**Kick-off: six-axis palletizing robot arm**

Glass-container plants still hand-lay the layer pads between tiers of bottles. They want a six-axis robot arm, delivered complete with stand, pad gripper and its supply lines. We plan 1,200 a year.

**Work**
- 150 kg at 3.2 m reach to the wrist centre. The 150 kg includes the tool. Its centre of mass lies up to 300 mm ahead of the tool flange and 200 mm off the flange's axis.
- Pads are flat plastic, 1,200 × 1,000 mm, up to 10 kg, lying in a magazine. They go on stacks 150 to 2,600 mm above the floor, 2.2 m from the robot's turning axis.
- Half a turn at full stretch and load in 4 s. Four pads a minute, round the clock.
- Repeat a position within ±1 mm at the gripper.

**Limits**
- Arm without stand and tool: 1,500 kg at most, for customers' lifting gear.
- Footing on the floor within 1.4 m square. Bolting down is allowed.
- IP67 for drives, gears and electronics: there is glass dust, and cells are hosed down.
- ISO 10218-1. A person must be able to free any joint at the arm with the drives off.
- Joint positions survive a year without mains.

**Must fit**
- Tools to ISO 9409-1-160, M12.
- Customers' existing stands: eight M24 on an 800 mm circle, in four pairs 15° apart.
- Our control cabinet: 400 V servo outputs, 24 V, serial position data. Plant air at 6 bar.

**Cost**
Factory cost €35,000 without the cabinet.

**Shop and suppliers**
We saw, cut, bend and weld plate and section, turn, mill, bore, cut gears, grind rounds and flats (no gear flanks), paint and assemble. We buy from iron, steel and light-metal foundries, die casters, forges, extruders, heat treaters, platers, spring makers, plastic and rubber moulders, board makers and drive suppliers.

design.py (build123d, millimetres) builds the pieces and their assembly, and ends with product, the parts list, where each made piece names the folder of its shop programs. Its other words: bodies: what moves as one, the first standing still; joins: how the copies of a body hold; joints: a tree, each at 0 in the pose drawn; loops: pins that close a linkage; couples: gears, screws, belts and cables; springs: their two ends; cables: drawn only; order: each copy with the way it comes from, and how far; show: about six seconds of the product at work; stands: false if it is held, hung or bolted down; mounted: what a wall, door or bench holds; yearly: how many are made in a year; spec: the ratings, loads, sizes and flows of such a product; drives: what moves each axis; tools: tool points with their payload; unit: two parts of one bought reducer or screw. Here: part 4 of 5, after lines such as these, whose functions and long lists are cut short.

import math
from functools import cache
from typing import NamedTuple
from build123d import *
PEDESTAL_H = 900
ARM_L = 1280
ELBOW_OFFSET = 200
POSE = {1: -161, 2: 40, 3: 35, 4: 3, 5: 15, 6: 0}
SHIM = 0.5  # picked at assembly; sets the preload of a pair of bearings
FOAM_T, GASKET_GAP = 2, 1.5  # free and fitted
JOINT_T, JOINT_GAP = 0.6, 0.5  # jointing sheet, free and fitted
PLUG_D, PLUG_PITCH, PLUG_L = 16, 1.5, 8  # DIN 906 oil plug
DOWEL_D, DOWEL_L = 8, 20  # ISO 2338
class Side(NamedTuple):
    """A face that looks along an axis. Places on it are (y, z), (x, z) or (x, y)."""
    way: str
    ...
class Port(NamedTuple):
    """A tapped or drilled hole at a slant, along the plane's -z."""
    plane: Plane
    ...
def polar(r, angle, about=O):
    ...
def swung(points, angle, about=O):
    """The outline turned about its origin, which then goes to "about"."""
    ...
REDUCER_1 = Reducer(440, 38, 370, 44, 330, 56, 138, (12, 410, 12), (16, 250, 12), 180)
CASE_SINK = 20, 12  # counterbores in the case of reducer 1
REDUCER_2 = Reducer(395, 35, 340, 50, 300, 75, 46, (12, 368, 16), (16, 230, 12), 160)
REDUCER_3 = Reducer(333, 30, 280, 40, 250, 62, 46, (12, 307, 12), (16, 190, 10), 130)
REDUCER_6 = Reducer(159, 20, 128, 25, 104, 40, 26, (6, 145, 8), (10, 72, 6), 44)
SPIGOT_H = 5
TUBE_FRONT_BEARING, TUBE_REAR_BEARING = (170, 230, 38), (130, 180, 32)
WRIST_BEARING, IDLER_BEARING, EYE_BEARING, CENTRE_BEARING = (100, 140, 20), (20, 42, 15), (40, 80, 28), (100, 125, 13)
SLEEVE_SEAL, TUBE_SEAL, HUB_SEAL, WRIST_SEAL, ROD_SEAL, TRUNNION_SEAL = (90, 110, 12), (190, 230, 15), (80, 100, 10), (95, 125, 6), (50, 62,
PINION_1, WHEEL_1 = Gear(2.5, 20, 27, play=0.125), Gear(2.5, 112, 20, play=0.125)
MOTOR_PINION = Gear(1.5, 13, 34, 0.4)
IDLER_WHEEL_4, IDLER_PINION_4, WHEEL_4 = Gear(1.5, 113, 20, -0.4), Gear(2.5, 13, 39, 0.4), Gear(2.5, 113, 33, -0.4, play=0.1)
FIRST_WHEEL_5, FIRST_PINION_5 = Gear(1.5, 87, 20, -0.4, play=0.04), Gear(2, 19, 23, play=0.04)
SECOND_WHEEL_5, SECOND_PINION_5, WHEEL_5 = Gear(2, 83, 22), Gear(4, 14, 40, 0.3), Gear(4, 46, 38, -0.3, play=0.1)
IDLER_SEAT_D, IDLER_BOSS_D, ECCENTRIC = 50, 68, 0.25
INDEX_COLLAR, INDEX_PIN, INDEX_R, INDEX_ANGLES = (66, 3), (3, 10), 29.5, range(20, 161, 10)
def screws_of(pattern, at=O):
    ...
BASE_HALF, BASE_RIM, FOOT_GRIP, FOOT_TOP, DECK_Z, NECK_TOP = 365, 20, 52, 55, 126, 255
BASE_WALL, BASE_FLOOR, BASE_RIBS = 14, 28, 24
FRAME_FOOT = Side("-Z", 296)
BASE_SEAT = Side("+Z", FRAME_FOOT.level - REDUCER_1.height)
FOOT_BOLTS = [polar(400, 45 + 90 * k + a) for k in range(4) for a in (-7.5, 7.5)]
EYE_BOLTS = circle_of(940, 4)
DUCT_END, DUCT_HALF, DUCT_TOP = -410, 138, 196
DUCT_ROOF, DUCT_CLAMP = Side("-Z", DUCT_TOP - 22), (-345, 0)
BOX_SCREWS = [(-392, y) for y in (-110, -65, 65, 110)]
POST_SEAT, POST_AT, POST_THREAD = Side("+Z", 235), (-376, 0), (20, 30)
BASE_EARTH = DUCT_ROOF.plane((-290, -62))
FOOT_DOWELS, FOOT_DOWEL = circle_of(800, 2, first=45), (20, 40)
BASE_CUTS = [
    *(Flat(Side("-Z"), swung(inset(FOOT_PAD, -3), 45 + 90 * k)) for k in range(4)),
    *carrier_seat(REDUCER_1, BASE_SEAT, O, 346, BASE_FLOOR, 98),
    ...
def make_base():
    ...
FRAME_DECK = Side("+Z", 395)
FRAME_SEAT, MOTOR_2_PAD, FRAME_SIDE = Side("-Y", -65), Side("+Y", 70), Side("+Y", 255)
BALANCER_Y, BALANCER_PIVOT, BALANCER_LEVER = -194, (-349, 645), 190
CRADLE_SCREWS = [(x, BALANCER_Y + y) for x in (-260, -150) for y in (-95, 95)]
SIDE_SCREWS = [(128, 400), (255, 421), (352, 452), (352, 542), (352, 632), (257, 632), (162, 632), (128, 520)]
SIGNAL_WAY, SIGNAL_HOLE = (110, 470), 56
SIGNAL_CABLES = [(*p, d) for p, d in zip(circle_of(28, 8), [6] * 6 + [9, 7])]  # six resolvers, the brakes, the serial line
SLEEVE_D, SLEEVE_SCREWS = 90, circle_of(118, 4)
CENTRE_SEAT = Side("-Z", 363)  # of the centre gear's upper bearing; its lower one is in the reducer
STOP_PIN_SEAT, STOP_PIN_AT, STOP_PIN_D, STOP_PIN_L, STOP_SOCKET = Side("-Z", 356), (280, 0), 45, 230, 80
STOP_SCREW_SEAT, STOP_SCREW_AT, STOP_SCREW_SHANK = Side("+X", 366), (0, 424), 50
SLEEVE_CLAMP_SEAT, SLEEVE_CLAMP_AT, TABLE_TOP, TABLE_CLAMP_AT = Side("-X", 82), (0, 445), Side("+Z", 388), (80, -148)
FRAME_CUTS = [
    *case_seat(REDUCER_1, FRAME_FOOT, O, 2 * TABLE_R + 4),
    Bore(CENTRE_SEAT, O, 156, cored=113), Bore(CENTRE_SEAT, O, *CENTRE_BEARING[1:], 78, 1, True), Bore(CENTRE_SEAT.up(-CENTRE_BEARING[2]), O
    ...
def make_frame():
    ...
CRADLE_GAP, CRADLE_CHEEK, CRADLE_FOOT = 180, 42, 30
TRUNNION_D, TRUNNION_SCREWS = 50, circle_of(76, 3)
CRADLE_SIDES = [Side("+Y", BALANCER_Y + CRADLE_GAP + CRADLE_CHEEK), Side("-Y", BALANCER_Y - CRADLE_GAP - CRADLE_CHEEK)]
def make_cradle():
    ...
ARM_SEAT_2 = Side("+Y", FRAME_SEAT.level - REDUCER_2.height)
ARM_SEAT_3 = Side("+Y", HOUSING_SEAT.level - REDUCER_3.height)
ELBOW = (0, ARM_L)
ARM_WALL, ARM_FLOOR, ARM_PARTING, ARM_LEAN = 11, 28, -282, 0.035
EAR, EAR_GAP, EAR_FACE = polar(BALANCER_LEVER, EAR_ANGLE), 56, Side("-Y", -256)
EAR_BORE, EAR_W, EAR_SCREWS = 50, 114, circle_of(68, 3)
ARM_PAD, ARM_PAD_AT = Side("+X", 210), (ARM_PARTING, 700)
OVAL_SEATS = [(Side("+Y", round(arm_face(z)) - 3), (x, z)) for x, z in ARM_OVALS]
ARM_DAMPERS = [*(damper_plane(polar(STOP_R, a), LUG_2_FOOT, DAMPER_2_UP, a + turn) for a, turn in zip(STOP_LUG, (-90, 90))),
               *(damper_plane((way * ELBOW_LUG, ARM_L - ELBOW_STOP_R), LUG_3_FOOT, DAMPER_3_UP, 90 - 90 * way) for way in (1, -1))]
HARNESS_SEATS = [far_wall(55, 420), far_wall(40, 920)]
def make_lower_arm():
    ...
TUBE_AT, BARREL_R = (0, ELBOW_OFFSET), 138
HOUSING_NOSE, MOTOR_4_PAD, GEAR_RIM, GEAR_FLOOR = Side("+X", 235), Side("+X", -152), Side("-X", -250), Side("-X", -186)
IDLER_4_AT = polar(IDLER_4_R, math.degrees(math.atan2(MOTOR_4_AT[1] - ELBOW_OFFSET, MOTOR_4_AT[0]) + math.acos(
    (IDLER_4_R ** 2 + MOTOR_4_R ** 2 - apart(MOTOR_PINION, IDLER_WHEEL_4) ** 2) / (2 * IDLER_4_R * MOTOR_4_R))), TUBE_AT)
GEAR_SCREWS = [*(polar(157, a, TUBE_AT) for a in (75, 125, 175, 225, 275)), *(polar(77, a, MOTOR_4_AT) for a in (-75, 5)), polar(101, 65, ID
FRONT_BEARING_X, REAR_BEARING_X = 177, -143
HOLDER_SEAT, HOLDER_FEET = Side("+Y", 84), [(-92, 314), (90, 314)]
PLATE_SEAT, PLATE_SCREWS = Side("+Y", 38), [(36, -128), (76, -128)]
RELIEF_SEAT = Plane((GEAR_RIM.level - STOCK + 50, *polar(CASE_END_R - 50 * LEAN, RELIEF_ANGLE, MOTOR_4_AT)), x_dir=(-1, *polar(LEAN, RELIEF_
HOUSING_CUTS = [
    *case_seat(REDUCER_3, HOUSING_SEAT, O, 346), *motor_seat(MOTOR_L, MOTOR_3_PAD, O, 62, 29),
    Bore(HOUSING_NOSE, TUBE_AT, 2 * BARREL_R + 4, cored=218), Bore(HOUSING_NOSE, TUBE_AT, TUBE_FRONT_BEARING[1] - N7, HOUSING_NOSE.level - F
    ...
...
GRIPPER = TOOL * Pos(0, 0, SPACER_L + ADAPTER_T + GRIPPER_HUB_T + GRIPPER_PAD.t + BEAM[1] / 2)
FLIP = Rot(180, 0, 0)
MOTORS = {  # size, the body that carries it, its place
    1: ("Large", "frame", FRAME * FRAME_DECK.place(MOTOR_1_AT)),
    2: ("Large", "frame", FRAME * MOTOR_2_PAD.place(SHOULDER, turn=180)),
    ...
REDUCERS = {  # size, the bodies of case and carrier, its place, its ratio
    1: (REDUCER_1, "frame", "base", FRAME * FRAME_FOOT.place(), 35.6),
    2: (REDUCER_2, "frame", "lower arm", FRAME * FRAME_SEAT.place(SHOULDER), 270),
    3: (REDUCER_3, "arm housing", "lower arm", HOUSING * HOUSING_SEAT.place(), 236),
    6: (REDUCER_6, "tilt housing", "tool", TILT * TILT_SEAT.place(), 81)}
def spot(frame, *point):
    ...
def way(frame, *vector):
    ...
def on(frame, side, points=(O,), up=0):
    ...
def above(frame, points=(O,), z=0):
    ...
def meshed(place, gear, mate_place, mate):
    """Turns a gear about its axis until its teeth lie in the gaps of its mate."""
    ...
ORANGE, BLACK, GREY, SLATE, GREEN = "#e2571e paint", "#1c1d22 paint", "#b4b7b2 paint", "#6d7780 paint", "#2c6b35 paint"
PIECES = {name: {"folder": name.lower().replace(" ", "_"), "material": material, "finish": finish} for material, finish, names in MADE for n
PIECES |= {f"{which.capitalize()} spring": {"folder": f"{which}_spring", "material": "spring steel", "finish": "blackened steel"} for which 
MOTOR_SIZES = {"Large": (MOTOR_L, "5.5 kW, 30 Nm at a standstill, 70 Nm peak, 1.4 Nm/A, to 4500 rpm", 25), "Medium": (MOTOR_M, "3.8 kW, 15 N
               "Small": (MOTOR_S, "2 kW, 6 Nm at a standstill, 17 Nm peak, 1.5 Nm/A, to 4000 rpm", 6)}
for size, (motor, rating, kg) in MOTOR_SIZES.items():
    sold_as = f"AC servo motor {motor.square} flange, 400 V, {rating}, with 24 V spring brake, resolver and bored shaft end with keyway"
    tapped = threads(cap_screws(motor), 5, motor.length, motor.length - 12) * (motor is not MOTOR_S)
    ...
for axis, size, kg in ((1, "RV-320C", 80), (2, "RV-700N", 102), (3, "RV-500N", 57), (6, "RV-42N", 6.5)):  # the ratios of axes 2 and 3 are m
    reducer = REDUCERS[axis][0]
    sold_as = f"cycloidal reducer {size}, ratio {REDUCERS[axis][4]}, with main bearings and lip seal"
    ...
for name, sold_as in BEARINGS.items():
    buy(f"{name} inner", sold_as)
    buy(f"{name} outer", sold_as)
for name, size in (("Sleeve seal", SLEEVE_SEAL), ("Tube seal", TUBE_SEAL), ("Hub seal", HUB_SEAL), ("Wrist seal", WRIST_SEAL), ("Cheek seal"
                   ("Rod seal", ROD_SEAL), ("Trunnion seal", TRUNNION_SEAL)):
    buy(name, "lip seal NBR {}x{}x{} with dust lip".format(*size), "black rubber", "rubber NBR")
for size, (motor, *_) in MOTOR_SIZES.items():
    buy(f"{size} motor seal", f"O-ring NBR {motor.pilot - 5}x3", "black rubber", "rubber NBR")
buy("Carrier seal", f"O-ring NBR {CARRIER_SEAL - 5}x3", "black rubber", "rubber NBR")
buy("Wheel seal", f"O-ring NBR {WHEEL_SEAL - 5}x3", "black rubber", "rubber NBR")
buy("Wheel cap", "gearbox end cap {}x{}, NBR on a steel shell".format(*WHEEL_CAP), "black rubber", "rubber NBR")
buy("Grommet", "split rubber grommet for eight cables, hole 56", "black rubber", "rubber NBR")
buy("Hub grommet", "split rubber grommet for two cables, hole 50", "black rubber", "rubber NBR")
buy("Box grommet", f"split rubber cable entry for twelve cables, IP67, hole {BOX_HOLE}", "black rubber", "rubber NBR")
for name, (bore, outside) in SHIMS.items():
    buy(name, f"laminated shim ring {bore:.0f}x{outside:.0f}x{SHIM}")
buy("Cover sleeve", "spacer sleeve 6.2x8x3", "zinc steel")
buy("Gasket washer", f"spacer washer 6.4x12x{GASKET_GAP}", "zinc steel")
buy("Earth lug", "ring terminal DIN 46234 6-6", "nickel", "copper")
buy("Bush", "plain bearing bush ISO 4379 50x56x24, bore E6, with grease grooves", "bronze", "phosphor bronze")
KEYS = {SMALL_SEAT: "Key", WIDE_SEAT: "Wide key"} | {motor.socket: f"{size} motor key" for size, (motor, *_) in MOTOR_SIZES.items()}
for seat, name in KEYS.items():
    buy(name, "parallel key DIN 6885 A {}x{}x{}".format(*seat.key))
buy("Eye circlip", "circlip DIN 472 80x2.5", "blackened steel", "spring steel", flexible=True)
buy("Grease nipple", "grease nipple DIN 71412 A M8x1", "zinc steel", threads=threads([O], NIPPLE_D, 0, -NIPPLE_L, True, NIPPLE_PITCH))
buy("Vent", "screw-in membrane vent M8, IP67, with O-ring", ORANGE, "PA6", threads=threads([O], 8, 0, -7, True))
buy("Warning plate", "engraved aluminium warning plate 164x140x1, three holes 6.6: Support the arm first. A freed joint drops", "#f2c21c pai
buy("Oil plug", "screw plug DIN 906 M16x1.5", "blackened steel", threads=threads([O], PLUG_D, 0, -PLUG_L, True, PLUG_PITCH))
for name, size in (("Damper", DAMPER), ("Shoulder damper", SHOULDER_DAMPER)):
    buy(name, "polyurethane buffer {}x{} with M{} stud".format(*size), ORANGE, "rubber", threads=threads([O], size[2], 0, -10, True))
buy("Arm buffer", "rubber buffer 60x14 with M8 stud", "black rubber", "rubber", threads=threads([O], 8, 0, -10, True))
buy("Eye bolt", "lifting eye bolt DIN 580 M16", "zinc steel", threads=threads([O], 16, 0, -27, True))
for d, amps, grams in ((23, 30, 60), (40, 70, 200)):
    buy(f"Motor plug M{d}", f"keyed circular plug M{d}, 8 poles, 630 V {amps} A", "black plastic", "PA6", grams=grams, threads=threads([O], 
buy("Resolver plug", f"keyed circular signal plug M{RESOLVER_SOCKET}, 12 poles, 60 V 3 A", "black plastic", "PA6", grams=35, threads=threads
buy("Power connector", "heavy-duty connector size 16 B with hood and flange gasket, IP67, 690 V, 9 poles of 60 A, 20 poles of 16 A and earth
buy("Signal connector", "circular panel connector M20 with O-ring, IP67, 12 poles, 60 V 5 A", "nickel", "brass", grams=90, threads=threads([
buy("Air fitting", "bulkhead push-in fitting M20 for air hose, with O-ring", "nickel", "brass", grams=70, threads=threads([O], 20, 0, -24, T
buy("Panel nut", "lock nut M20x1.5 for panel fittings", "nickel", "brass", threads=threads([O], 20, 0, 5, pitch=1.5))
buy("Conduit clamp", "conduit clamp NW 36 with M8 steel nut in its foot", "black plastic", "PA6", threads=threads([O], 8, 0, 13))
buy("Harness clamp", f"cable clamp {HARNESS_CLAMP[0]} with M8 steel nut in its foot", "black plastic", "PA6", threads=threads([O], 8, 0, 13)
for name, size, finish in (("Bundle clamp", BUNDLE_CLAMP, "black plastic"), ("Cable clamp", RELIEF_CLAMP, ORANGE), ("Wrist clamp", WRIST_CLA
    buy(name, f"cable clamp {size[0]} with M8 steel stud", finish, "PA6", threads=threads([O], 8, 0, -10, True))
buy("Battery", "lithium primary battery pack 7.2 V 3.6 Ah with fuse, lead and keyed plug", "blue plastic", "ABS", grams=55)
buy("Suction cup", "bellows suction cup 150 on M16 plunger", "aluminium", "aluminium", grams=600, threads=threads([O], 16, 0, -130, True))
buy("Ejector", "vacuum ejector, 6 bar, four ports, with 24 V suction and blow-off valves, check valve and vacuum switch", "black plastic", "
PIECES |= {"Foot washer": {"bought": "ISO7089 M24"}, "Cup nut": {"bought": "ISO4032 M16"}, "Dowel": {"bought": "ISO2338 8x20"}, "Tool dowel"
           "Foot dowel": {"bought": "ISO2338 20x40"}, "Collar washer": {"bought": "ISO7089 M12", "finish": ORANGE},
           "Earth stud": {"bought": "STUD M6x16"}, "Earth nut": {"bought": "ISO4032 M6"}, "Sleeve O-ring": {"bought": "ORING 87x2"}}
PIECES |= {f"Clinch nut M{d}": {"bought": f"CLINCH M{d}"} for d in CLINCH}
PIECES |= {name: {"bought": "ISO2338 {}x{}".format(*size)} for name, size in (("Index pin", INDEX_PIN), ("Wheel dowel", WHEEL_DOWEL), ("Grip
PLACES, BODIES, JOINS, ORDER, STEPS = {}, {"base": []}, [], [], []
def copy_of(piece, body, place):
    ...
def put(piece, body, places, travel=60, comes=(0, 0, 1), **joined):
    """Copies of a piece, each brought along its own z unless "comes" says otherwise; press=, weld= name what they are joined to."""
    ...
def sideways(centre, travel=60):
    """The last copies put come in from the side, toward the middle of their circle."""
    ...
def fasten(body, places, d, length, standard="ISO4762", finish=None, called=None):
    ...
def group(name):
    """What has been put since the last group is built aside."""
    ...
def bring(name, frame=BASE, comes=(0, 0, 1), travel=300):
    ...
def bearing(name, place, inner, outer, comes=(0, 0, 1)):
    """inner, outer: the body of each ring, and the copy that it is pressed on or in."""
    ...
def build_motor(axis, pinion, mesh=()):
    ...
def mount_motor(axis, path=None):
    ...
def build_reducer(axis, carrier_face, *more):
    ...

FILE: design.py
def mount_reducer(axis, length):
    reducer, case, _, place, _ = REDUCERS[axis]
    bring(f"reducer {axis}", place, travel=200)
    fasten(case, above(place, screws_of(reducer.case_screws), reducer.flange), reducer.case_screws[0], length, finish=ORANGE)


def cover_bearing(place, shaft, cover):
    """An idler's bearing under a cover, and its shim."""
    bearing("Idler bearing", place, shaft, cover)
    put("Idler shim", cover[0], place * Pos(0, 0, IDLER_BEARING[2]), 10)


def sleeves(body, frame, side, points, casting, shim=0):
    """Each is pressed home on its collar, over its index pin."""
    places = [frame * side.up(-shim).place(polar(ECCENTRIC, -90, at), turn=180 * side.flipped) for at in points]
    put("Index pin", body, [place * Pos(0, INDEX_R, -INDEX_PIN[1]) for place in places], 80, press=casting)
    put("Bearing sleeve", body, places, 80, press=casting)


def gasket(piece, body, frame, side, t=JOINT_T):
    """Its x and y are the places on that side."""
    put(piece, body, frame * (side.up(t).back() if side.flipped else side).place(), comes=DOWN if side.flipped else (0, 0, 1))


def build_idler(name, body, place, wheel_z, comes):
    shaft = put(f"{name} shaft", body, place)
    put(KEYS[GEARS[f"{name.lower()}_wheel"].keyed], body, place * Pos(0, 0, sum(p[1] for p in GEARS[f"{name.lower()}_shaft"].cuts[0].points) / 4), 10, (1, 0, 0))
    put(f"{name} wheel", body, place * Pos(0, 0, wheel_z), comes=comes, press=shaft)
    group(body)


def plugs(body, frame, cuts):
    """An oil plug or a grease nipple in each fine thread."""
    for cut in cuts:
        if getattr(cut, "fine", 0):
            put("Oil plug" if cut.d == PLUG_D else "Grease nipple", body, [frame * cut.plane.location] if isinstance(cut, Port) else on(frame, cut.side, cut.points), 12)


def panel_fittings(body, frame, sheet, fittings):
    for piece, at in fittings:
        put(piece, body, frame * Pos(*at) * FLIP, 30)
        put("Panel nut", body, frame * Pos(*at, sheet.t), 24)


DOWN = (0, 0, -1)
CENTRE_WHEEL = FRAME * Pos(0, 0, CENTRE_Z)
TUBE_WHEEL = FOREARM * ALONG * Pos(0, 0, TUBE_END + WHEEL_4_RECESS) * FLIP
IDLER_4 = meshed(HOUSING * GEAR_FLOOR.place(IDLER_4_AT, -IDLER_BEARING[2]), IDLER_PINION_4, TUBE_WHEEL, WHEEL_4)
HUBS = [TILT * side.place(up=-HUB_RECESS) for side in TILT_SIDES]
SECOND_5 = meshed(FORK * BEARING_FACES[0].place(SECOND_5_AT, -IDLER_BEARING[2]), SECOND_PINION_5, HUBS[0], WHEEL_5)
FIRST_5 = meshed(FORK * BEARING_FACES[0].place(FIRST_5_AT, -IDLER_BEARING[2]), FIRST_PINION_5, SECOND_5, SECOND_WHEEL_5)

# Motors with their pinions
DRIVEN_BY = {1: build_motor(1, "Axis 1 pinion", (PINION_1, CENTRE_WHEEL, WHEEL_1)), 2: build_motor(2, "Reducer 2 input gear"), 3: build_motor(3, "Reducer 3 input gear"),
             4: build_motor(4, "Wrist pinion", (MOTOR_PINION, IDLER_4, IDLER_WHEEL_4)), 5: build_motor(5, "Wrist pinion", (MOTOR_PINION, FIRST_5, FIRST_WHEEL_5)), 6: build_motor(6, "Reducer 6 input gear")}

# Reducers with their O-rings
for axis, carrier_face in ((2, ARM * ARM_SEAT_2.back().place()), (3, ARM * ARM_SEAT_3.back().place(ELBOW)), (6, TOOL * Pos(0, 0, -DISC_T))):
    build_reducer(axis, carrier_face)
    group(f"reducer {axis}")

# Axis 1
build_reducer(1, BASE * BASE_SEAT.back().place(), copy_of("Reducer 1 input gear", "centre gear", CENTRE_WHEEL))
put("Carrier seal", "base", BASE * BASE_SEAT.place(up=0.5 - SPIGOT_H), 10, DOWN)
put("Centre wheel", "centre gear", CENTRE_WHEEL)
fasten("centre gear", above(CENTRE_WHEEL, CENTRE_SCREWS, CENTRE_WEB), 6, 20)
bearing("Centre bearing", FRAME * CENTRE_SEAT.back().place(), ("centre gear", "Reducer 1 input gear-1"), ("frame", None))
group("reducer 1")
put("Frame", "frame", FRAME)
bring("reducer 1", comes=DOWN)
fasten("frame", on(FRAME, FRAME_FOOT, screws_of(REDUCER_1.case_screws), REDUCER_1.flange - CASE_SINK[1]), 12, 45)
plugs("frame", FRAME, FRAME_CUTS)
put("Grommet", "frame", FRAME * Side("+X", 96).place(SIGNAL_WAY), 30, DOWN, press="Frame-1")
put("Stop pin", "frame", FRAME * STOP_PIN_SEAT.place(STOP_PIN_AT, -STOP_SOCKET), STOP_SOCKET + 5)
fasten("frame", FRAME * STOP_SCREW_SEAT.place(STOP_SCREW_AT), 10, 80, finish=ORANGE)
group("frame")
put("Cable sleeve", "frame", FRAME * FRAME_DECK.place(turn=-45))
put("Sleeve O-ring", "frame", FRAME * FRAME_DECK.place(up=sum(SLEEVE_GROOVE[1:]) / 2), 180, DOWN)
group("sleeve")
put("Base", "base", BASE)
put("Sleeve seal", "base", BASE * BASE_SEAT.place(up=-SPIGOT_H - 1 - SLEEVE_SEAL[2]), press="Base-1")
put("Base post", "base", BASE * POST_SEAT.back().place(POST_AT), comes=DOWN)
plugs("base", BASE, BASE_CUTS)
bring("frame")
fasten("base", on(BASE, BASE_SEAT.back(BASE_FLOOR), screws_of(REDUCER_1.carrier_screws)), 16, 55)
bring("sleeve", travel=200)
fasten("frame", on(FRAME, FRAME_DECK, SLEEVE_SCREWS, 7), 6, 16)
BUNDLE_CLAMPS = [("base", BASE * DUCT_ROOF.place(DUCT_CLAMP)), ("frame", FRAME * SLEEVE_CLAMP_SEAT.place(SLEEVE_CLAMP_AT, turn=-90)), ("frame", FRAME * TABLE_TOP.place(TABLE_CLAMP_AT, turn=-64))]
for body, place in BUNDLE_CLAMPS:
    put("Bundle clamp", body, place, 12)
BASE_LUG = BASE * BASE_EARTH.location * Rot(0, 0, 180)  # on bare metal
put("Earth lug", "base", BASE_LUG, 20)
fasten("base", BASE_LUG * Pos(0, 0, 1), 6, 12, "ISO7380")
group("foot")

put("Guide tube", "balancer", CAN)
put("Bush", "balancer", CAN * Pos(0, 0, GUIDE_END), comes=DOWN, press="Guide tube-1")
put("Bush", "balancer", CAN * Pos(0, 0, FRONT_BUSH), press="Guide tube-1")
plugs("balancer", CAN, GUIDE_CUTS)
group("guide")
put("Piston rod", "balancer rod", PLUNGER)
put("Piston", "balancer rod", PLUNGER, comes=DOWN)
fasten("balancer rod", PLUNGER * Side("-Z", PISTON_BACK).place(), 24, 65, "ISO4017")
group("piston")
put("Balancer housing", "balancer", CAN)
put("Bush", "balancer", [CAN * side.place(up=-TRUNNION_SEAL[2] - BUSH[2]) for side in CAN_SIDES], press="Balancer housing-1")
put("Trunnion seal", "balancer", [CAN * side.place(up=-TRUNNION_SEAL[2]) for side in CAN_SIDES], press="Balancer housing-1")
bring("guide", CAN)
for which, step in SPRING_STEP.items():
    put(f"{which.capitalize()} spring", None, PLUNGER * Pos(0, 0, PISTON_SEAT + step), 550, DOWN)
bring("piston", CAN, DOWN, 700)
put("Clamp ring", "balancer", CAN * Pos(0, 0, GUIDE_TOP), 140)
put("Rod seal", "balancer", CAN * Pos(0, 0, GUIDE_TOP + CLAMP_RING_T) * FLIP, 140, DOWN, press="Clamp ring-1")
fasten("balancer", above(CAN, GUIDE_SCREWS, GUIDE_TOP + CLAMP_RING_T), 8, 35)
ROD_EYE = PLUNGER * Plane((0, 0, EYE_Z), x_dir=(0, 0, 1), z_dir=(0, 1, 0)).location
put("Rod eye", "balancer rod", ROD_EYE, comes=(1, 0, 0))
bearing("Eye bearing", ROD_EYE * Pos(0, 0, -EYE_BEARING[2] / 2), ("lower arm", None), ("balancer rod", "Rod eye-1"))
put("Eye circlip", "balancer rod", ROD_EYE * Pos(0, 0, EYE_BEARING[2] / 2), 20, snap="Rod eye-1")
put("Eye sleeve", "lower arm", ROD_EYE * Pos(0, 0, EYE_BEARING[2] / 2), 20)
plugs("balancer rod", ROD_EYE, EYE_CUTS)
put("Balancer cover", "balancer", CAN, comes=DOWN)
fasten("balancer", on(CAN, CAN_REAR, CAN_SCREWS, END_COVER_T - 6), 8, 25, finish=ORANGE)
plugs("balancer", CAN, END_COVER_CUTS)
group("balancer")

# Axis 4
build_idler("Idler", "idler 4", IDLER_4, 19, DOWN)
put("Tube shaft", "forearm", FOREARM * ALONG)
put("Tube cover", "forearm", FOREARM * ALONG * TUBE_WINDOW.place(TUBE_OVAL_AT))
put("Cover sleeve", "forearm", on(FOREARM * ALONG, TUBE_WINDOW, swung(TUBE_OVAL_SCREWS, 0, TUBE_OVAL_AT)), 10)
fasten("forearm", on(FOREARM * ALONG, TUBE_WINDOW, swung(TUBE_OVAL_SCREWS, 0, TUBE_OVAL_AT), PLASTIC_WALL), 6, 12, "ISO7380")
put("Tube seal", "arm housing", HOUSING * HOUSING_NOSE.back(1).place(TUBE_AT), 480, press="Arm housing-1")
bearing("Tube front bearing", FOREARM * ALONG * Pos(0, 0, FRONT_BEARING_X), ("forearm", "Tube shaft-1"), ("arm housing", "Arm housing-1"), DOWN)
STEPS[-1]["travel"] = 460
group("tube")
put("Gear cover", "arm housing", HOUSING)
put("Hub seal", "arm housing", HOUSING * GEAR_RIM.up(28).back().place(TUBE_AT), press="Gear cover-1")
plugs("arm housing", HOUSING, GEAR_COVER_CUTS)
sleeves("arm housing", HOUSING, COVER_BEARING_4, [IDLER_4_AT], "Gear cover-1", SHIM)
group("gear cover")
put("Arm housing", "arm housing", HOUSING)
plugs("arm housing", HOUSING, HOUSING_CUTS)
sleeves("arm housing", HOUSING, GEAR_FLOOR, [IDLER_4_AT], "Arm housing-1")
bring("tube", HOUSING, (1, 0, 0), 500)
bearing("Tube rear bearing", FOREARM * Side("-X", REAR_BEARING_X).place(), ("forearm", "Tube shaft-1"), ("arm housing", "Arm housing-1"))
put("Tube shim", "forearm", FOREARM * Side("-X", REAR_BEARING_X - TUBE_REAR_BEARING[2]).place(), 100)
put("Tube spacer", "forearm", FOREARM * Side("-X", REAR_BEARING_X - TUBE_REAR_BEARING[2] - SHIM).place(), 100)
bearing("Idler bearing", IDLER_4, ("idler 4", "Idler shaft-1"), ("arm housing", "Bearing sleeve-2"))
bring("idler 4", IDLER_4)
put("Wheel dowel", "forearm", on(FOREARM * ALONG, TUBE_FOOT, WHEEL_4_DOWELS, -WHEEL_DOWEL[1] / 2), press="Tube shaft-1")
put("Wheel seal", "forearm", FOREARM * ALONG * TUBE_FOOT.place(up=1.5 - GLAND_DEPTH), 10)
put("Tube wheel", "forearm", TUBE_WHEEL, 100)
fasten("forearm", above(TUBE_WHEEL, WHEEL_4_SCREWS, WHEEL_4.width), 12, 50, called="Wheel screw")
cover_bearing(HOUSING * COVER_BEARING_4.back().place(IDLER_4_AT), ("idler 4", "Idler shaft-1"), ("arm housing", "Bearing sleeve-1"))
put("Dowel", "arm housing", on(HOUSING, GEAR_RIM, GEAR_DOWELS, -DOWEL_L / 2), press="Arm housing-1")
gasket("Gear gasket", "arm housing", HOUSING, GEAR_RIM)
bring("gear cover", HOUSING, (-1, 0, 0))
fasten("arm housing", on(HOUSING, GEAR_RIM, GEAR_SCREWS, COVER_GRIP), 8, 30, finish="blackened steel")
mount_reducer(3, 50)
mount_motor(3)
mount_motor(4, [[62 * v for v in way(HOUSING, 1, 0, 0)], [250 * v for v in way(HOUSING, 0, 1, 0)]])
group("upper arm")

FOREARM_CLAMP = FOREARM * ALONG * EXTENDER_CLAMP_SEAT.place(EXTENDER_CLAMP_AT, turn=-90)
put("Extender", "forearm", FOREARM * ALONG)
STEPS.append({"put": [copy_of("Cable clamp", "forearm", FOREARM_CLAMP)], "path": [[12 * v for v in way(FOREARM_CLAMP)], [150 * v for v in way(FOREARM, 1, 0, 0)]]})
put("Dowel", "forearm", [FOREARM * ALONG * side.place(COLLAR_DOWEL, -DOWEL_L / 2) for side in EXTENDER_ENDS], press="Extender-1")
group("extender")

# Axes 6 and 5
put("Tilt housing", "tilt housing", TILT)
plugs("tilt housing", TILT, TILT_CUTS)
mount_reducer(6, 30)
mount_motor(6)
put("Tail cap", "tilt housing", TILT, 120, (-1, 0, 0))
fasten("tilt housing", on(TILT, TILT_TAIL, TAIL_SCREWS, 6), 5, 16)
put("Tool disc", "tool", TOOL * Pos(0, 0, -DISC_T))
fasten("tool", above(TOOL, screws_of(REDUCER_6.carrier_screws), DISC_WEB - DISC_T), 10, 25)
group("tilt housing")
build_idler("First", "first idler 5", FIRST_5, 17, DOWN)
build_idler("Second", "second idler 5", SECOND_5, 57, (0, 0, 1))
IDLERS_5 = [(FIRST_5, FIRST_5_AT, "first idler 5", "First shaft-1"), (SECOND_5, SECOND_5_AT, "second idler 5", "Second shaft-1")]
put("Wrist cover", "forearm", FORK)
plugs("forearm", FORK, WRIST_COVER_CUTS)
sleeves("forearm", FORK, COVER_BEARING_5, [FIRST_5_AT, SECOND_5_AT], "Wrist cover-1", SHIM)
group("wrist cover")
put("Wrist fork", "forearm", FORK)
sleeves("forearm", FORK, BEARING_FACES[0], [FIRST_5_AT, SECOND_5_AT], "Wrist fork-1")
for k, (place, _, body, shaft) in enumerate(IDLERS_5, 5):
    bearing("Idler bearing", place, (body, shaft), ("forearm", f"Bearing sleeve-{k}"))
put("Wrist seal", "forearm", [FORK * side.place(up=FORK_GAP + 0.5 - BEARING_FACES[0].level) for side in BEARING_FACES], 80, press="Wrist fork-1")
bring("tilt housing", FORK, (1, 0, 0))
for side, place, hub, grip, length in zip(BEARING_FACES, HUBS, ("Tilt wheel", "Cable hub"), (TILT_WHEEL_L - TILT_WHEEL_SINK, CABLE_HUB_L - CABLE_HUB_SINK), (60, 40)):
    bearing("Wrist bearing", FORK * side.place(up=-WRIST_BEARING[2]), ("tilt housing", f"{hub}-1"), ("forearm", "Wrist fork-1"))
    if hub == "Tilt wheel":
        put("Dowel", "tilt housing", above(place, HUB_DOWELS, -8), press="Tilt housing-1")
    else:
        put("Wrist shim", "tilt housing", place * Pos(0, 0, HUB_L))
    put(hub, "tilt housing", place, 80)
    fasten("tilt housing", above(place, HUB_SCREWS, grip), 10, length)
put("Wheel cap", "tilt housing", HUBS[0] * CAP_SEAT.place(), 20, press="Tilt wheel-1")
put("Cheek seal", "forearm", FORK * CABLE_CHEEK.back().place(), 20, DOWN, press="Wrist fork-1")
put("Hub grommet", "tilt housing", HUBS[1] * Pos(0, 0, HUB_GROMMET_AT), 40, press="Cable hub-1")
CHEEK_CLAMP = FORK * CHEEK_FLOORS[1].place(WRIST_CLAMP_AT)
put("Wrist clamp", "forearm", CHEEK_CLAMP, 12)
for place, _, body, _ in IDLERS_5:
    bring(body, place)
for k, (_, at, body, shaft) in enumerate(IDLERS_5, 3):
    cover_bearing(FORK * COVER_BEARING_5.back().place(at), (body, shaft), ("forearm", f"Bearing sleeve-{k}"))
mount_motor(5)
put("Dowel", "forearm", on(FORK, GEAR_CHEEK, CHEEK_DOWELS, -DOWEL_L / 2), press="Wrist fork-1")
gasket("Wrist gasket", "forearm", FORK, GEAR_CHEEK)
bring("wrist cover", FORK, (0, 1, 0), 60)
fasten("forearm", on(FORK, GEAR_CHEEK, CHEEK_SCREWS, COVER_GRIP), 8, 30)
gasket("Cable gasket", "forearm", FORK, CABLE_CHEEK)
put("Cable cover", "forearm", FORK, comes=(0, -1, 0))
fasten("forearm", on(FORK, CABLE_CHEEK, FAR_SCREWS, COVER_GRIP), 8, 30)
group("wrist")

# Side cover with the boards
put("Side cover", "frame", SIDE)
PIECES["Standoff"] = {"bought": f"STANDOFF M3x{STANDOFF_L}"}
put("Standoff", "frame", above(SIDE, STANDOFFS), 20, DOWN, press="Side cover-1")
put("Clinch nut M4", "frame", above(SIDE, COVER_NUTS, SIDE_PLATE.t), 20, press="Side cover-1")
put("Brake board", "frame", SIDE * Pos(*BRAKE_BOARD_AT, STANDOFF_L + BOARD_T) * Rot(0, 180, 0), comes=DOWN)
put("Measuring board", "frame", SIDE * Pos(*MEASURING_BOARD_AT, STANDOFF_L))
put("Battery", "frame", SIDE * Pos(*BATTERY_AT, STANDOFF_L))
fasten("frame", above(SIDE, STANDOFFS, STANDOFF_L + BOARD_T), 3, 8)
put("Button membrane", "frame", SIDE * Pos(*BRAKE_BOARD_AT) * FLIP)
put("Button guard", "frame", SIDE * Pos(*BRAKE_BOARD_AT, -GASKET_GAP) * FLIP)
fasten("frame", above(SIDE * Pos(*BRAKE_BOARD_AT) * FLIP, GUARD_SCREWS, GASKET_GAP + GUARD_FLOOR), 4, 12, "ISO7380")
put("Hatch gasket", "frame", SIDE * Pos(*HATCH_AT) * FLIP)
put("Hatch", "frame", SIDE * Pos(*HATCH_AT, -JOINT_GAP) * FLIP)
fasten("frame", above(SIDE * Pos(*HATCH_AT) * FLIP, HATCH_SCREWS, JOINT_GAP + HATCH.t), 4, 10, "ISO7380", ORANGE)
put("Vent", "frame", SIDE * Pos(*VENT_AT) * FLIP, 10)
group("side cover")

# Tool spacer and gripper (MAG fillet welds)
put("Spacer tube", "tool", TOOL * Pos(0, 0, SPACER_FLANGE_T))
put("Spacer flange", "tool", [TOOL, TOOL * Pos(0, 0, SPACER_L) * FLIP], comes=DOWN, weld="Spacer tube-1")
group("spacer")

put("Gripper beam", "tool", GRIPPER)
put("Gripper pad", "tool", GRIPPER * Pos(0, 0, -BEAM[1] / 2 - GRIPPER_PAD.t), comes=DOWN, weld="Gripper beam-1")
CROSS_BEAMS = [GRIPPER * Pos(x * (BEAM[3] / 2 - CROSS_BEAM[0]), 0, (BEAM[1] + CROSS_BEAM[1]) / 2) * Rot(0, 0, 90) for x in (-1, 1)]
CUPS = [beam * Pos(*p[::-1], CROSS_BEAM[1] / 2) for beam in CROSS_BEAMS for p in CUP_STEMS]
put("Cross beam", "tool", CROSS_BEAMS, weld="Gripper beam-1")
for cup, (_, end) in zip(CUPS, 2 * CUP_STEMS):
    put("Cup sleeve", "tool", cup * Pos(0, 0, -CROSS_BEAM[2] - CUP_SLEEVE[2]), comes=(end, 0, 0))
put("Suction cup", "tool", CUPS, 140)
put("Cup nut", "tool", [cup * Pos(0, 0, -CROSS_BEAM[1]) * FLIP for cup in CUPS], 100)
EJECTOR = GRIPPER * Pos(sum(x for x, _ in EJECTOR_SCREWS) / 2, 0, -BEAM[1] / 2) * FLIP
put("Ejector", "tool", EJECTOR)
fasten("tool", on(GRIPPER, BEAM_CUTS[0].side, EJECTOR_SCREWS, 6), 5, 12)
put("Gripper dowel", "tool", above(GRIPPER, GRIPPER_DOWELS, -BEAM[1] / 2 - GRIPPER_DOWEL[1] - 1), comes=DOWN, press="Gripper pad-1")
put("Gripper hub", "tool", TOOL * Pos(0, 0, SPACER_L + ADAPTER_T), comes=DOWN)
put("Adapter ring", "tool", TOOL * Pos(0, 0, SPACER_L), comes=DOWN)
put("Tool dowel", "tool", TOOL * Pos(*DISC_DOWEL, SPACER_L - 10), comes=DOWN, press="Adapter ring-1")
fasten("tool", on(TOOL, Side("-Z", SPACER_L + ADAPTER_T - DISC_WEB), GRIPPER_SCREWS), 10, 45)
group("gripper")

# Connector box
put("Connector plate", "base", CONNECTORS)
put("Clinch nut M4", "base", above(CONNECTORS * Pos(*POWER_AT), POWER_SCREWS, CONNECTOR_PLATE.t), 10, press="Connector plate-1")
put("Earth stud", "base", CONNECTORS * Pos(*EARTH_AT), 20, DOWN, press="Connector plate-1")
put("Power connector", "base", CONNECTORS * Pos(*POWER_AT) * FLIP)
fasten("base", above(CONNECTORS * Pos(*POWER_AT) * FLIP, POWER_SCREWS, 5), 4, 12)
panel_fittings("base", CONNECTORS, CONNECTOR_PLATE, [("Signal connector", SIGNAL_AT), *(("Air fitting", p) for p in AIR_AT)])
EARTH_LUGS = [CONNECTORS * Pos(*EARTH_AT, CONNECTOR_PLATE.t + k) * Rot(0, 0, turn) for k, turn in enumerate((-90, 20))]  # on bare metal
put("Earth lug", "base", EARTH_LUGS[0], 20)
put("Earth lug", "base", EARTH_LUGS[1], 20)
put("Earth nut", "base", CONNECTORS * Pos(*EARTH_AT, CONNECTOR_PLATE.t + 2), 20)
group("connector plate")
put("Box liner", "base", BASE * Pos(BOX_EDGE - LINER_HALF, 0, BOX_FLOOR) * Rot(0, 0, 90))
put("Clinch nut M6", "base", above(CONNECTORS, PLATE_NUTS, 2 * BOX_T + GASKET_GAP), 10, press="Box liner-1")
put("Box back", "base", BASE * BOX_BACK.place(), weld="Box liner-1")
put("Box cover", "base", BASE * Pos(0, 0, DUCT_TOP + BOX_COVER.t) * FLIP, 200, DOWN, weld=["Box liner-1", "Box back-1"])
put("Box grommet", "base", BOX_GROMMET, 20, press="Box back-1")
put("Box gasket", "base", CONNECTORS * Pos(0, 0, BOX_T + GASKET_GAP - FOAM_T), 20, DOWN)
put("Gasket washer", "base", above(CONNECTORS, PLATE_NUTS, BOX_T), 10, DOWN)
bring("connector plate", CONNECTORS, DOWN, 60)
fasten("base", on(CONNECTORS, Side("-Z"), PLATE_NUTS), 6, 12, "ISO7380")
group("connector box")

# Pedestal (MAG fillet welds), and the robot on it
CORNERS = [Pos(*PEDESTAL_AT) * Rot(0, 0, 45 + 90 * k) * Pos(LEG_R, 0) for k in range(4)]
put("Foot plate", "base", CORNERS)
LEGS = [put("Leg", "base", corner * Pos(0, 0, FOOT_T + LEG[3] / 2) * ALONG, comes=(-1, 0, 0), weld=f"Foot plate-{k + 1}") for k, corner in enumerate(CORNERS)]
RAILS = [put("Rail", "base", Pos(*PEDESTAL_AT) * Rot(0, 0, 90 * k) * Pos(0, RAIL_Y, LEG_TOP - RAIL[1] / 2), 150, weld=[LEGS[k], LEGS[k - 3]]) for k in range(4)]
put("Top plate", "base", Pos(0, 0, LEG_TOP), weld=LEGS + RAILS)
put("Foot dowel", "base", above(BASE, FOOT_DOWELS, -FOOT_DOWEL[1] / 2), press="Top plate-1")
bring("foot")
put("Foot washer", "base", above(BASE, FOOT_BOLTS, FOOT_GRIP), 80)
sideways(BASE, 300)
fasten("base", above(BASE, FOOT_BOLTS, FOOT_GRIP + 4), 24, 80, "ISO4017")
sideways(BASE, 300)
put("Eye bolt", "base", above(BASE, EYE_BOLTS, FOOT_TOP), 30)
STEPS.append({"put": ["@connector box"], "path": [[0, 0, 6], [-200, 0, 0]]})
fasten("base", above(BASE, BOX_SCREWS, DUCT_TOP + BOX_COVER.t), 6, 12, "ISO7380")
mount_motor(1)
mount_reducer(2, 55)
put("Lower arm", "lower arm", ARM, 200, (0, -1, 0))
fasten("lower arm", on(ARM, ARM_SEAT_2.back(ARM_FLOOR), screws_of(REDUCER_2.carrier_screws)), 16, 55)
HARNESS_CLAMPS = [ARM * plane.location * Pos(0, 0, -ARM_WALL) * FLIP for plane in HARNESS_SEATS]
for place, plane, hub in zip(HARNESS_CLAMPS, HARNESS_SEATS, (0, ARM_L)):  # in through the nearer hub
    moves = ((0, 18, 0), (-plane.origin.X, 0, hub - plane.origin.Z), (0, -200, 0))
    STEPS.append({"put": [copy_of("Harness clamp", "lower arm", place)], "path": [spot(Rot(ARM.orientation), *move) for move in moves]})
    fasten("lower arm", ARM * plane.location, 8, 20)
put("Shoulder damper", "lower arm", [ARM * plane.location for plane in ARM_DAMPERS[:2]], 12)
put("Damper", "lower arm", [ARM * plane.location for plane in ARM_DAMPERS[2:]], 12)
put("Arm buffer", "lower arm", ARM * ARM_PAD.place(ARM_PAD_AT))
put("Arm plug", "lower arm", [ARM * side.place(at) for side, at in OVAL_SEATS], press="Lower arm-1")
mount_motor(2)
put("Cradle", "frame", FRAME)
fasten("frame", on(FRAME, FRAME_DECK, CRADLE_SCREWS, CRADLE_FOOT), 20, 55)
bring("balancer", FRAME, (-0.4, 0, 1), 400)
for side in CRADLE_SIDES:
    put("Trunnion", "frame", FRAME * side.place(BALANCER_PIVOT), 75)
    fasten("frame", on(FRAME, side, swung(TRUNNION_SCREWS, 0, BALANCER_PIVOT), 5.9), 6, 16, "ISO10642", ORANGE)
    plugs("frame", FRAME * side.place(BALANCER_PIVOT), TRUNNION_CUTS)
put("Eye shim", "lower arm", ARM * EAR_FACE.place(EAR, -PIN_SHOULDER - SHIM), 160)
put("Eye pin", "lower arm", ARM * EAR_FACE.place(EAR), 220)
fasten("lower arm", on(ARM, EAR_FACE, swung(EAR_SCREWS, 0, EAR), 8), 6, 20)
bring("upper arm", HOUSING, (0, 1, 0))
fasten("lower arm", on(ARM, ARM_SEAT_3.back(ARM_FLOOR), screws_of(REDUCER_3.carrier_screws, ELBOW)), 16, 55)
bring("extender", FOREARM, (1, 0, 0), 60)
fasten("forearm", on(FOREARM, Side("-X", TUBE_FLANGE - TUBE_COLLAR), COLLAR_SCREWS), 12, 60, finish=ORANGE)
sideways(FOREARM)
bring("wrist", FOREARM, (1, 0, 0), 60)
put("Collar washer", "forearm", on(FOREARM, Side("-X", EXTENDER_END - EXTENDER_COLLAR), COLLAR_SCREWS), 10)
sideways(FOREARM)
fasten("forearm", on(FOREARM, Side("-X", EXTENDER_END - EXTENDER_COLLAR), COLLAR_SCREWS, COLLAR_WASHER[2]), 12, 70, finish=ORANGE)
sideways(FOREARM)
gasket("Side gasket", "frame", FRAME, FRAME_SIDE, FOAM_T)
put("Gasket washer", "frame", on(FRAME, FRAME_SIDE, SIDE_SCREWS), 10)
bring("side cover", FRAME, (0, 1, 0), 80)
put("Warning plate", "frame", SIDE * Pos(0, 0, -WARNING.t), comes=DOWN)
fasten("frame", [FRAME * FRAME_SIDE.place(p, GASKET_GAP + SIDE_PLATE.t + WARNING.t * (p in WARNING_SCREWS)) for p in SIDE_SCREWS], 6, 16, "ISO7380", ORANGE)

# Hose package and tool
RELIEF = HOUSING * RELIEF_SEAT.location
put("Cable clamp", "arm housing", RELIEF, 12)
put("Conduit holder", "arm housing", on(HOUSING, HOLDER_SEAT.up(HOLDER.t).back(), HOLDER_FEET), comes=DOWN)
fasten("arm housing", on(HOUSING, HOLDER_SEAT, HOLDER_FEET, HOLDER.t), 10, 20)
put("Conduit stay", "arm housing", HOUSING * PLATE_SEAT.up(STAY.t).back().place(), comes=DOWN)
put("Elbow panel", "arm housing", ELBOW_PANEL, comes=(0, 1, 0))
fasten("arm housing", on(HOUSING, PLATE_SEAT, PLATE_SCREWS, STAY.t + PANEL.t), 8, 25)
panel_fittings("arm housing", ELBOW_PANEL, PANEL, zip(("Air fitting", "Air fitting", "Signal connector"), PANEL_PORTS))
put("Conduit bracket", "forearm", FOREARM * Pos(0, 0, -BRACKET_SEAT.level))
fasten("forearm", on(FOREARM * ALONG, BRACKET_SEAT, BRACKET_SCREWS, BRACKET.t), 8, 16)
CLAMPS = [*(("arm housing", HOUSING * HOLDER_SEAT.back().place((x, z + HOLDER_L)), HOLDER.t, 16) for x, z in HOLDER_FEET),
          ("arm housing", HOUSING * PLATE_SEAT.place(STAY_CLAMP, STAY.t, 25), STAY.t, 16),
          *(("forearm", FOREARM * Side("-Y", BRACKET_HALF - BRACKET.t).place((x, h - BRACKET_SEAT.level), turn=90), BRACKET.t, 14) for x, h in BRACKET_CLAMPS),
          ("tool", GRIPPER * BEAM_CUTS[0].side.place((GRIPPER_CLAMP, 0), turn=-90), BEAM[2], 16)]
put("Tool dowel", "tool", TOOL * Pos(*DISC_DOWEL, -14), press="Tool disc-1")
bring("spacer", TOOL, travel=40)
fasten("tool", above(TOOL, TOOL_SCREWS, SPACER_FLANGE_T), 12, 30)
sideways(TOOL)
bring("gripper", TOOL, travel=40)
fasten("tool", on(TOOL, Side("-Z", SPACER_L - SPACER_FLANGE_T), TOOL_SCREWS), 12, 30)
sideways(TOOL)
for body, place, grip, length in CLAMPS:
    put("Conduit clamp", body, place, 20)
    fasten(body, place * Pos(0, 0, -grip) * FLIP, 8, length)
STEPS[-1]["travel"] = BEAM[1] + 16
ORDER += STEPS


# ================================================================ cables and hoses
def via(body, frame, *points):
    """Points on a link, each (x, y, z), or (x, y, z, heading) where the cable runs along an axis."""
    return [(body, Vector(spot(frame, *p[:3])), Vector(way(frame, *Side(p[3]).normal)) if p[3:] else None) for p in points]


def backward(route):
    return [(body, point, heading and -heading) for body, point, heading in route[::-1]]


def headed(route):
    """Gives each point the heading of the arc through its neighbours."""
    for k, (body, point, heading) in enumerate(route):
        into, out = point - route[max(k - 1, 0)][1], route[min(k + 1, len(route) - 1)][1] - point
        yield body, point, heading or (into * (out.length ** 2 or 1) + out * (into.length ** 2 or 1)).normalized()


def strand(route, across, u, v=0, twists=()):
    """One cable of a bundle, u and v off its middle; u starts out along "across". twists: how far the bundle has turned at each point."""
    across, found = Vector(across), []
    for (body, point, heading), twist in zip(headed(route), twists or [0] * len(route)):
        across, off = (across - heading * across.dot(heading)).normalized(), swung([(u, v)], twist)[0]
        found.append((body, point + across * off[0] + heading.cross(across) * off[1], heading))
    return found


def rounded(route):
    """Puts a point on the arc of each sharp bend."""
    for (body, a, into), (next_body, b, out) in zip(route, route[1:]):
        yield body, a, into
        if into.dot(out) < 0.5 and body == next_body:
            pull = (b - a).length / math.cos(math.acos(into.dot(out)) / 4) ** 2
            yield body, (a + b) / 2 + (into - out) * pull / 8, ((b - a) * 6 - (into + out) * pull).normalized()
    yield route[-1]


def cable(d, finish, *legs):
    CABLES.append({"d": d, "finish": finish, "through": [[body, [round(v, 2) for v in point], [round(v, 4) for v in heading]] for body, point, heading in rounded(list(headed(sum(legs, []))))]})


def into_plug(axis, which):
    size, body, place = MOTORS[axis]
    return via(body, place * motor_sockets(MOTOR_SIZES[size][0])[which][1], (0, 0, PLUG_LENGTH, "-Z"))


def from_board(at, board=MEASURING_BOARD_AT):
    x, y = swung([at], 0, board)[0]
    return via("frame", SIDE, (x, y, STANDOFF_L + BOARD_T + HEADER_H, "+Z"), (x, y, 40, "+Z"))


def clamped(body, place, reach, heading="+X"):
    return via(body, place, *((x * int(heading[0] + "1"), 0, reach, heading) for x in (-14, 14)))


def through_clamp(k, heading="+X"):
    return clamped(*CLAMPS[k][:2], CLAMP_REACH, heading)


def out_of_box(slot):
    return via("base", BOX_GROMMET, *((*BOX_CABLES[slot][:2], z, "+Z") for z in (0, GROMMET_T)))


def up_the_base(at, slot, depth=24):
    """From the back of a connector, through the box's grommet, the base and the sleeve of axis 1."""
    return via("base", CONNECTORS, (*at, depth, "+Z")) + out_of_box(slot) + strand(BASE_RUN, (0, 1, 0), *BUNDLE[slot], [share * POSE[1] for share in BASE_TWIST])


def up_the_arm(slot, x):
    """Round axis 2, inside the lower arm, round axis 3 and flat over the arm housing."""
    return strand(ARM_RUN, (0, 0, 1), *BUNDLE[slot]) + via("arm housing", HOUSING, *((x, *polar(BARREL_R + 14, a, TUBE_AT)) for a in (125, 90, 55)))


def down_the_forearm(u, v):
    return strand(FOREARM_RUN, way(HOUSING, 0, 1, 0), u, v)


def through_the_wrist(in_clamp, z):
    """Past motor 5 to the clamp in the fork's cheek, in a slack turn round the hub of axis 5, and through that to the back of motor 6."""
    r = WRIST_LOOP + z
    return (via("forearm", FORK, (-470, -30, 30 + z), (-340, -132, 56 + z, "+X")) + strand(clamped("forearm", CHEEK_CLAMP, WRIST_CLAMP[1]), way(FORK), in_clamp)
            + via("forearm", FORK, (0, -138, r, "+X"), (r, -138, 0, "-Z"))
            + via("tilt housing", TILT, (-12, -139, -r, "-X"), (-58 - z, -139, -40, "+Z"), (-18, -139, z, "+X"), (14, -107, z, "+Y"), (14, -91, z, "+Y"), (-18, -59, z, "-X"),
                  (-110, -59, 2 * z, "-X"), (-143.5, -25.5, 2.1 * z, "+Y")))


def over_the_sleeve(slot):
    return via("frame", FRAME, (*polar(52, -68, swung(BUNDLE, 90)[slot]), 511))


CABLES = []
WRIST_LOOP = 80
# The bundle is held in the base's duct and over the sleeve. It lies straight with axis 1 at zero, and twists over the 620 between the two clamps.
BASE_RUN = (clamped(*BUNDLE_CLAMPS[0], BUNDLE_CLAMP[1]) + via("base", BASE, (-110, 0, 86, "+X"), (0, 0, 196, "+Z"))
            + via("frame", FRAME, (0, 0, 315, "+Z")) + clamped(*BUNDLE_CLAMPS[1], BUNDLE_CLAMP[1]))
BASE_TWIST = (0, 0, 0.35, 0.62, 0.81, 1, 1)
ARM_RUN = (clamped(*BUNDLE_CLAMPS[2], BUNDLE_CLAMP[1]) + via("frame", FRAME, (142, -300, 470), (240, -420, 526), (305, -450, 660))
           + via("lower arm", ARM, (0, -380, -10), (14, -296, 90), (44, -280, 250)) + [point for clamp in HARNESS_CLAMPS for point in clamped("lower arm", clamp, HARNESS_CLAMP[1])]
           + via("lower arm", ARM, (12, -320, 1165), (0, -400, 1270))
           + via("arm housing", HOUSING, (36, -455, 100), (120, -350, 250)))
FOREARM_RUN = (via("arm housing", HOUSING, (185, 235, 157), (115, 290, 36), (0, 288, -16)) + clamped("arm housing", RELIEF, RELIEF_CLAMP[1])
               + via("arm housing", HOUSING, (-350, 182, -4), (-440, 84, 34), (-440, 16, 140), (-330, 0, ELBOW_OFFSET, "+X"))
               + via("forearm", FOREARM, (TUBE_END, 0, 0, "+X"), (TUBE_FLANGE, 0, 0, "+X")) + clamped("forearm", FOREARM_CLAMP, RELIEF_CLAMP[1]))
CONDUIT_1 = (through_clamp(2, "-X") + via("arm housing", HOUSING, (-585, 70, -160), (-660, 60, 60), (-560, 50, 310), (-307, 48, 411)) + through_clamp(0) + through_clamp(1)
             + via("arm housing", HOUSING, (312, 40, 509), (396, 35, 662), (484, 25, 793)) + via("forearm", FOREARM, (598, 50, 655), (715, 45, 632), (788, 36, 530), (773, 24, 402), (712, 8, 275)) + through_clamp(3, "-X"))
CONDUIT_2 = (through_clamp(4) + via("forearm", FOREARM, (1036, -6, 360), (1105, -60, 505), (1225, -175, 505), (1345, -245, 335), (1430, -275, 170))
             + via("tool", TOOL, (60, -340, -130), (120, -310, 110), (GRIPPER_CLAMP, -140, 221, "+Y")) + through_clamp(5))
LEAD, EARTH, AIR_BLUE, AIR_RED = "black rubber", "#7fae2a plastic", "#1769c4 plastic", "#b3243a plastic"


def out_of_frame(k):
    """A cable from the boards, through the grommet in the frame's wall."""
    y, z, _ = swung(SIGNAL_CABLES, 0, SIGNAL_WAY)[k]
    return via("frame", FRAME, (126, y, z, "-X"), (84, y, z, "-X"))

# For each motor: the power cable's place in the base's bundle, then the last stretch of the power cable and of the resolver's.
TO_MOTOR = {
    1: (9, via("frame", FRAME, (8, 24, 620, "+Z"), (51, 96, 704), (94, 168, 620, "-Z")), via("frame", FRAME, (56, 126, 503, "+Z"), (70, 128, 551, "+Z"))),
    2: (0, via("frame", FRAME, (-10, 30, 620), (10, 120, 745), (110, 232, 796)), via("frame", FRAME, (54, 108, 516), (46, 110, 620), (64, 180, 700), (124, 238, 752))),
    3: (3, via("arm housing", HOUSING, (214, 178, 168), (204, 130, 44)), via("arm housing", HOUSING, (190, 172, 168), (172, 128, 70))),
    4: (4, via("arm housing", HOUSING, (132, 196, 185), (122, 214, 70), (62, 214, 2, "-X")), via("arm housing", HOUSING, (146, 222, 157), (116, 256, 46), (46, 250, 12, "-X"))),
    5: (5, down_the_forearm(6, 6), down_the_forearm(-6, 6)),
    6: (6, *(down_the_forearm(u, -6) + through_the_wrist(in_clamp, z) for u, in_clamp, (_, z, _) in zip((6, -6), (3, -5), HUB_CABLES)))}
# The place of each power and resolver cable in the arm's bundle, and where it crosses the arm housing.
IN_THE_ARM = {3: ((1, 186), (6, 174)), 4: ((0, 118), (2, 128)), 5: ((9, 139), (10, 160)), 6: ((8, 151), (7, 167))}
POWER_POLES = swung([(27, -8), (27, 8), (9, 8), (-9, 8), (-27, 8), (-27, -8), (-9, -8)], 0, POWER_AT)
for axis, (slot, power_end, resolver_end) in TO_MOTOR.items():
    arm = [up_the_arm(*place) for place in IN_THE_ARM[axis]] if axis > 2 else [[], []]
    cable(BUNDLE_D[slot], LEAD, up_the_base(POWER_POLES[axis - 1], slot, 20), over_the_sleeve(slot) * (axis > 2), arm[0], power_end, into_plug(axis, 0))
    cable(6, LEAD, from_board(RESOLVER_HEADERS[axis - 1]), out_of_frame(axis - 1), via("frame", FRAME, *[(56, 30, 444 + 8 * axis, "-Y")] * (axis > 2)), arm[1], resolver_end, into_plug(axis, 1))
for k, at, depth, board_end in ((6, POWER_POLES[6], 20, from_board(BRAKE_HEADER, BRAKE_BOARD_AT)), (7, SIGNAL_AT, 24, from_board(SERIAL_HEADER))):
    cable(SIGNAL_CABLES[k][2], "grey rubber", up_the_base(at, k + 1, depth), via("frame", FRAME, (62 - 6 * k, 40, 584 - 14 * k, "+Y")), backward(board_end + out_of_frame(k)))
cable(4, "grey rubber", from_board(LINK_HEADER), via("frame", SIDE, (194, 566, 72)), backward(from_board(CONTROL_HEADER, BRAKE_BOARD_AT)))
for pole, finish in ((1, AIR_RED), (-1, LEAD)):
    cable(2, finish, from_board(polar(pole, -90, BATTERY_HEADER)), via("frame", SIDE * Pos(*BATTERY_AT), (28 + 12 * pole, 40, 66), (24 * pole, 0, STANDOFF_L + 20, "-Z")))
# Protective earth, 4 mm2: from the power connector to the stud, and on to the base.
cable(4, EARTH, via("base", CONNECTORS, (POWER_AT[0] - 37, POWER_AT[1], 20, "+Z"), (-62, 4, 52), (-100, -22, 26, "-Z")), via("base", EARTH_LUGS[0], (*LUG_MOUTH, "-X")))
cable(4, EARTH, via("base", EARTH_LUGS[1], (*LUG_MOUTH, "+X")), via("base", CONNECTORS, (-62, 48, 36)), out_of_box(-1), via("base", BASE, (-370, -38, 146)), via("base", BASE_LUG, (*LUG_MOUTH, "-X")))

# The gripper's two air hoses and its valve cable: to the elbow panel, then through the two conduits to the ejector.
HOSES = [(AIR_AT[0], AIR_BLUE, 10, AIR_RED), (AIR_AT[1], AIR_BLUE, 10, AIR_RED), (SIGNAL_AT, LEAD, 7, LEAD)]
HOSE_SLOTS = [(2, 3), (1, 4), (10, 5)]  # in the base's bundle and in the arm's
for k, ((at, finish, tool_d, tool_finish), slots, port) in enumerate(zip(HOSES, HOSE_SLOTS, PANEL_PORTS)):
    slack = via("frame", FRAME, (14, 0, 680), (-30, -10, 825), (-125, -40, 900), (-275, -100, 938), (-470, -170, 930), (-650, -290, 880), (-520, -440, 880), (-200, -470, 800), (60, -490, 620))
    loop = via("arm housing", HOUSING, (272, 165, 270), (358, 190, 157), (421, 190, 14), (422, 170, -111), (335, 140, -195))
    cable(BUNDLE_D[slots[0]], finish, up_the_base(at, slots[0]), strand(slack, way(FRAME, 1, 0, 0), 14 * k - 14), up_the_arm(slots[1], 202 + 12 * k)[4:], strand(loop, way(HOUSING, 1, 0, 0), 14 * k - 14),
          via("arm housing", ELBOW_PANEL, (*port, -32, "+Z")))
    inside = polar(8, 120 * k + 210)
    first, second = (strand(conduit, way(HOUSING, 0, 1, 0), *inside) for conduit in (CONDUIT_1, CONDUIT_2))
    cable(tool_d, tool_finish, via("arm housing", ELBOW_PANEL, (*port, 24, "+Z")), strand(via("arm housing", HOUSING, (20, 104, -260), (-30, 98, -345), (-115, 90, -411), (-240, 85, -415), (-357, 80, -326)), way(HOUSING, 0, 1, 0), *inside), first[:-1],
          via("forearm", FOREARM, (737, 1.5 * inside[0], 129, "+X"), (972, 1.5 * inside[0], 129, "+X")), second, via("tool", EJECTOR, (-20 - 6 * k, -58, 42 - 11 * k, "+X"), (22 - 12 * k, -20, 38 - 11 * k, "+Y")))
for conduit in (CONDUIT_1, CONDUIT_2):
    cable(CONDUIT_D, LEAD, conduit)
for cup, x in zip(CUPS, (-22, -8, 8, 22)):
    u, v, _ = spot(EJECTOR.inverse() * cup)
    cable(8, AIR_BLUE, via("tool", EJECTOR, (x, 0, 50, "+Z"), ((u + x) / 2, v / 2, 150)), via("tool", cup, (0, 0, -130, "+Z")))

# Floor cables and air lines to the cabinet
for at, depth, d, finish, reach in ((POWER_AT, 98, 24, "grey rubber", 232), (SIGNAL_AT, 32, 10, AIR_RED, 196), *((at, 32, 12, LEAD, 170) for at in AIR_AT)):
    cable(d, finish, via("base", CONNECTORS, (*at, -depth, "-Z"), (at[0], -108, -reach, "-Y"), (at[0], -250, -135), (at[0], -420, -62, "-Y"), (at[0], -850, -62, "-Y"),
                         (at[0], d / 2 - PEDESTAL_H - BOX_FLOOR - PLATE_HALF, 90, "+Z")))


def copies(name, piece):
    return [place * piece for place in PLACES[name]]


if __name__ == "__main__":
    assembly = Compound(children=[
        *copies("Base", make_base()),  # Base
        *copies("Frame", make_frame()),  # Frame
        *copies("Cradle", make_cradle()),  # Cradle
        *copies("Lower arm", make_lower_arm()),  # Lower arm
        *copies("Arm housing", make_arm_housing()),  # Arm housing
        *copies("Tube shaft", make_tube_shaft()),  # Tube shaft
        *copies("Extender", make_extender()),  # Extender
        *copies("Wrist fork", make_wrist_fork()),  # Wrist fork
        *copies("Tilt housing", make_tilt_housing()),  # Tilt housing
        *copies("Balancer housing", make_balancer_housing()),  # Balancer housing
        *copies("Guide tube", make_guide_tube()),  # Guide tube
        *copies("Rod eye", make_rod_eye()),  # Rod eye
        *copies("Cable sleeve", make_cable_sleeve()),  # Cable sleeve
        *copies("Balancer cover", make_balancer_cover()),  # Balancer cover
        *copies("Gear cover", make_gear_cover()),  # Gear cover
        *copies("Wrist cover", make_wrist_cover()),  # Wrist cover
        *copies("Cable cover", make_cable_cover()),  # Cable cover
        *copies("Tail cap", make_tail_cap()),  # Tail cap
        *copies("Large motor cap", make_large_motor_cap()),  # Large motor cap
        *copies("Small motor cap", make_small_motor_cap()),  # Small motor cap
        *copies("Axis 1 pinion", make_axis_1_pinion()),  # Axis 1 pinion
        *copies("Wrist pinion", make_wrist_pinion()),  # Wrist pinion
        *copies("Centre wheel", make_centre_wheel()),  # Centre wheel
        *copies("Idler shaft", make_idler_shaft()),  # Idler shaft
        *copies("Idler wheel", make_idler_wheel()),  # Idler wheel
        *copies("Tube wheel", make_tube_wheel()),  # Tube wheel
        *copies("First shaft", make_first_shaft()),  # First shaft
        *copies("First wheel", make_first_wheel()),  # First wheel
        *copies("Second shaft", make_second_shaft()),  # Second shaft
        *copies("Second wheel", make_second_wheel()),  # Second wheel
        *copies("Tilt wheel", make_tilt_wheel()),  # Tilt wheel
        *copies("Eye pin", make_eye_pin()),  # Eye pin
        *copies("Piston rod", make_piston_rod()),  # Piston rod
        *copies("Tool disc", make_tool_disc()),  # Tool disc
        *copies("Piston", make_piston()),  # Piston
        *copies("Eye sleeve", make_eye_sleeve()),  # Eye sleeve
        *copies("Cable hub", make_cable_hub()),  # Cable hub
        *copies("Tube spacer", make_tube_spacer()),  # Tube spacer
        *copies("Bearing sleeve", make_bearing_sleeve()),  # Bearing sleeve
        *copies("Clamp ring", make_clamp_ring()),  # Clamp ring
        *copies("Trunnion", make_trunnion()),  # Trunnion
        *copies("Base post", make_base_post()),  # Base post
        *copies("Stop pin", make_stop_pin()),  # Stop pin
        *copies("Top plate", make_top_plate()),  # Top plate
        *copies("Foot plate", make_foot_plate()),  # Foot plate
        *copies("Leg", make_leg()),  # Leg
        *copies("Rail", make_rail()),  # Rail
        *copies("Spacer flange", make_spacer_flange()),  # Spacer flange
        *copies("Spacer tube", make_spacer_tube()),  # Spacer tube
        *copies("Gripper hub", make_gripper_hub()),  # Gripper hub
        *copies("Gripper pad", make_gripper_pad()),  # Gripper pad
        *copies("Conduit holder", make_conduit_holder()),  # Conduit holder
        *copies("Gripper beam", make_gripper_beam()),  # Gripper beam
        *copies("Cross beam", make_cross_beam()),  # Cross beam
        *copies("Box cover", make_box_cover()),  # Box cover
        *copies("Box liner", make_box_liner()),  # Box liner
        *copies("Box back", make_box_back()),  # Box back
        *copies("Connector plate", make_connector_plate()),  # Connector plate
        *copies("Elbow panel", make_elbow_panel()),  # Elbow panel
        *copies("Conduit stay", make_conduit_stay()),  # Conduit stay
        *copies("Cup sleeve", make_cup_sleeve()),  # Cup sleeve
        *copies("Conduit bracket", make_conduit_bracket()),  # Conduit bracket
        *copies("Adapter ring", make_adapter_ring()),  # Adapter ring
        *copies("Side cover", make_side_cover()),  # Side cover
        *copies("Hatch", make_hatch()),  # Hatch
        *copies("Gear gasket", make_gear_gasket()),  # Gear gasket
        *copies("Wrist gasket", make_wrist_gasket()),  # Wrist gasket
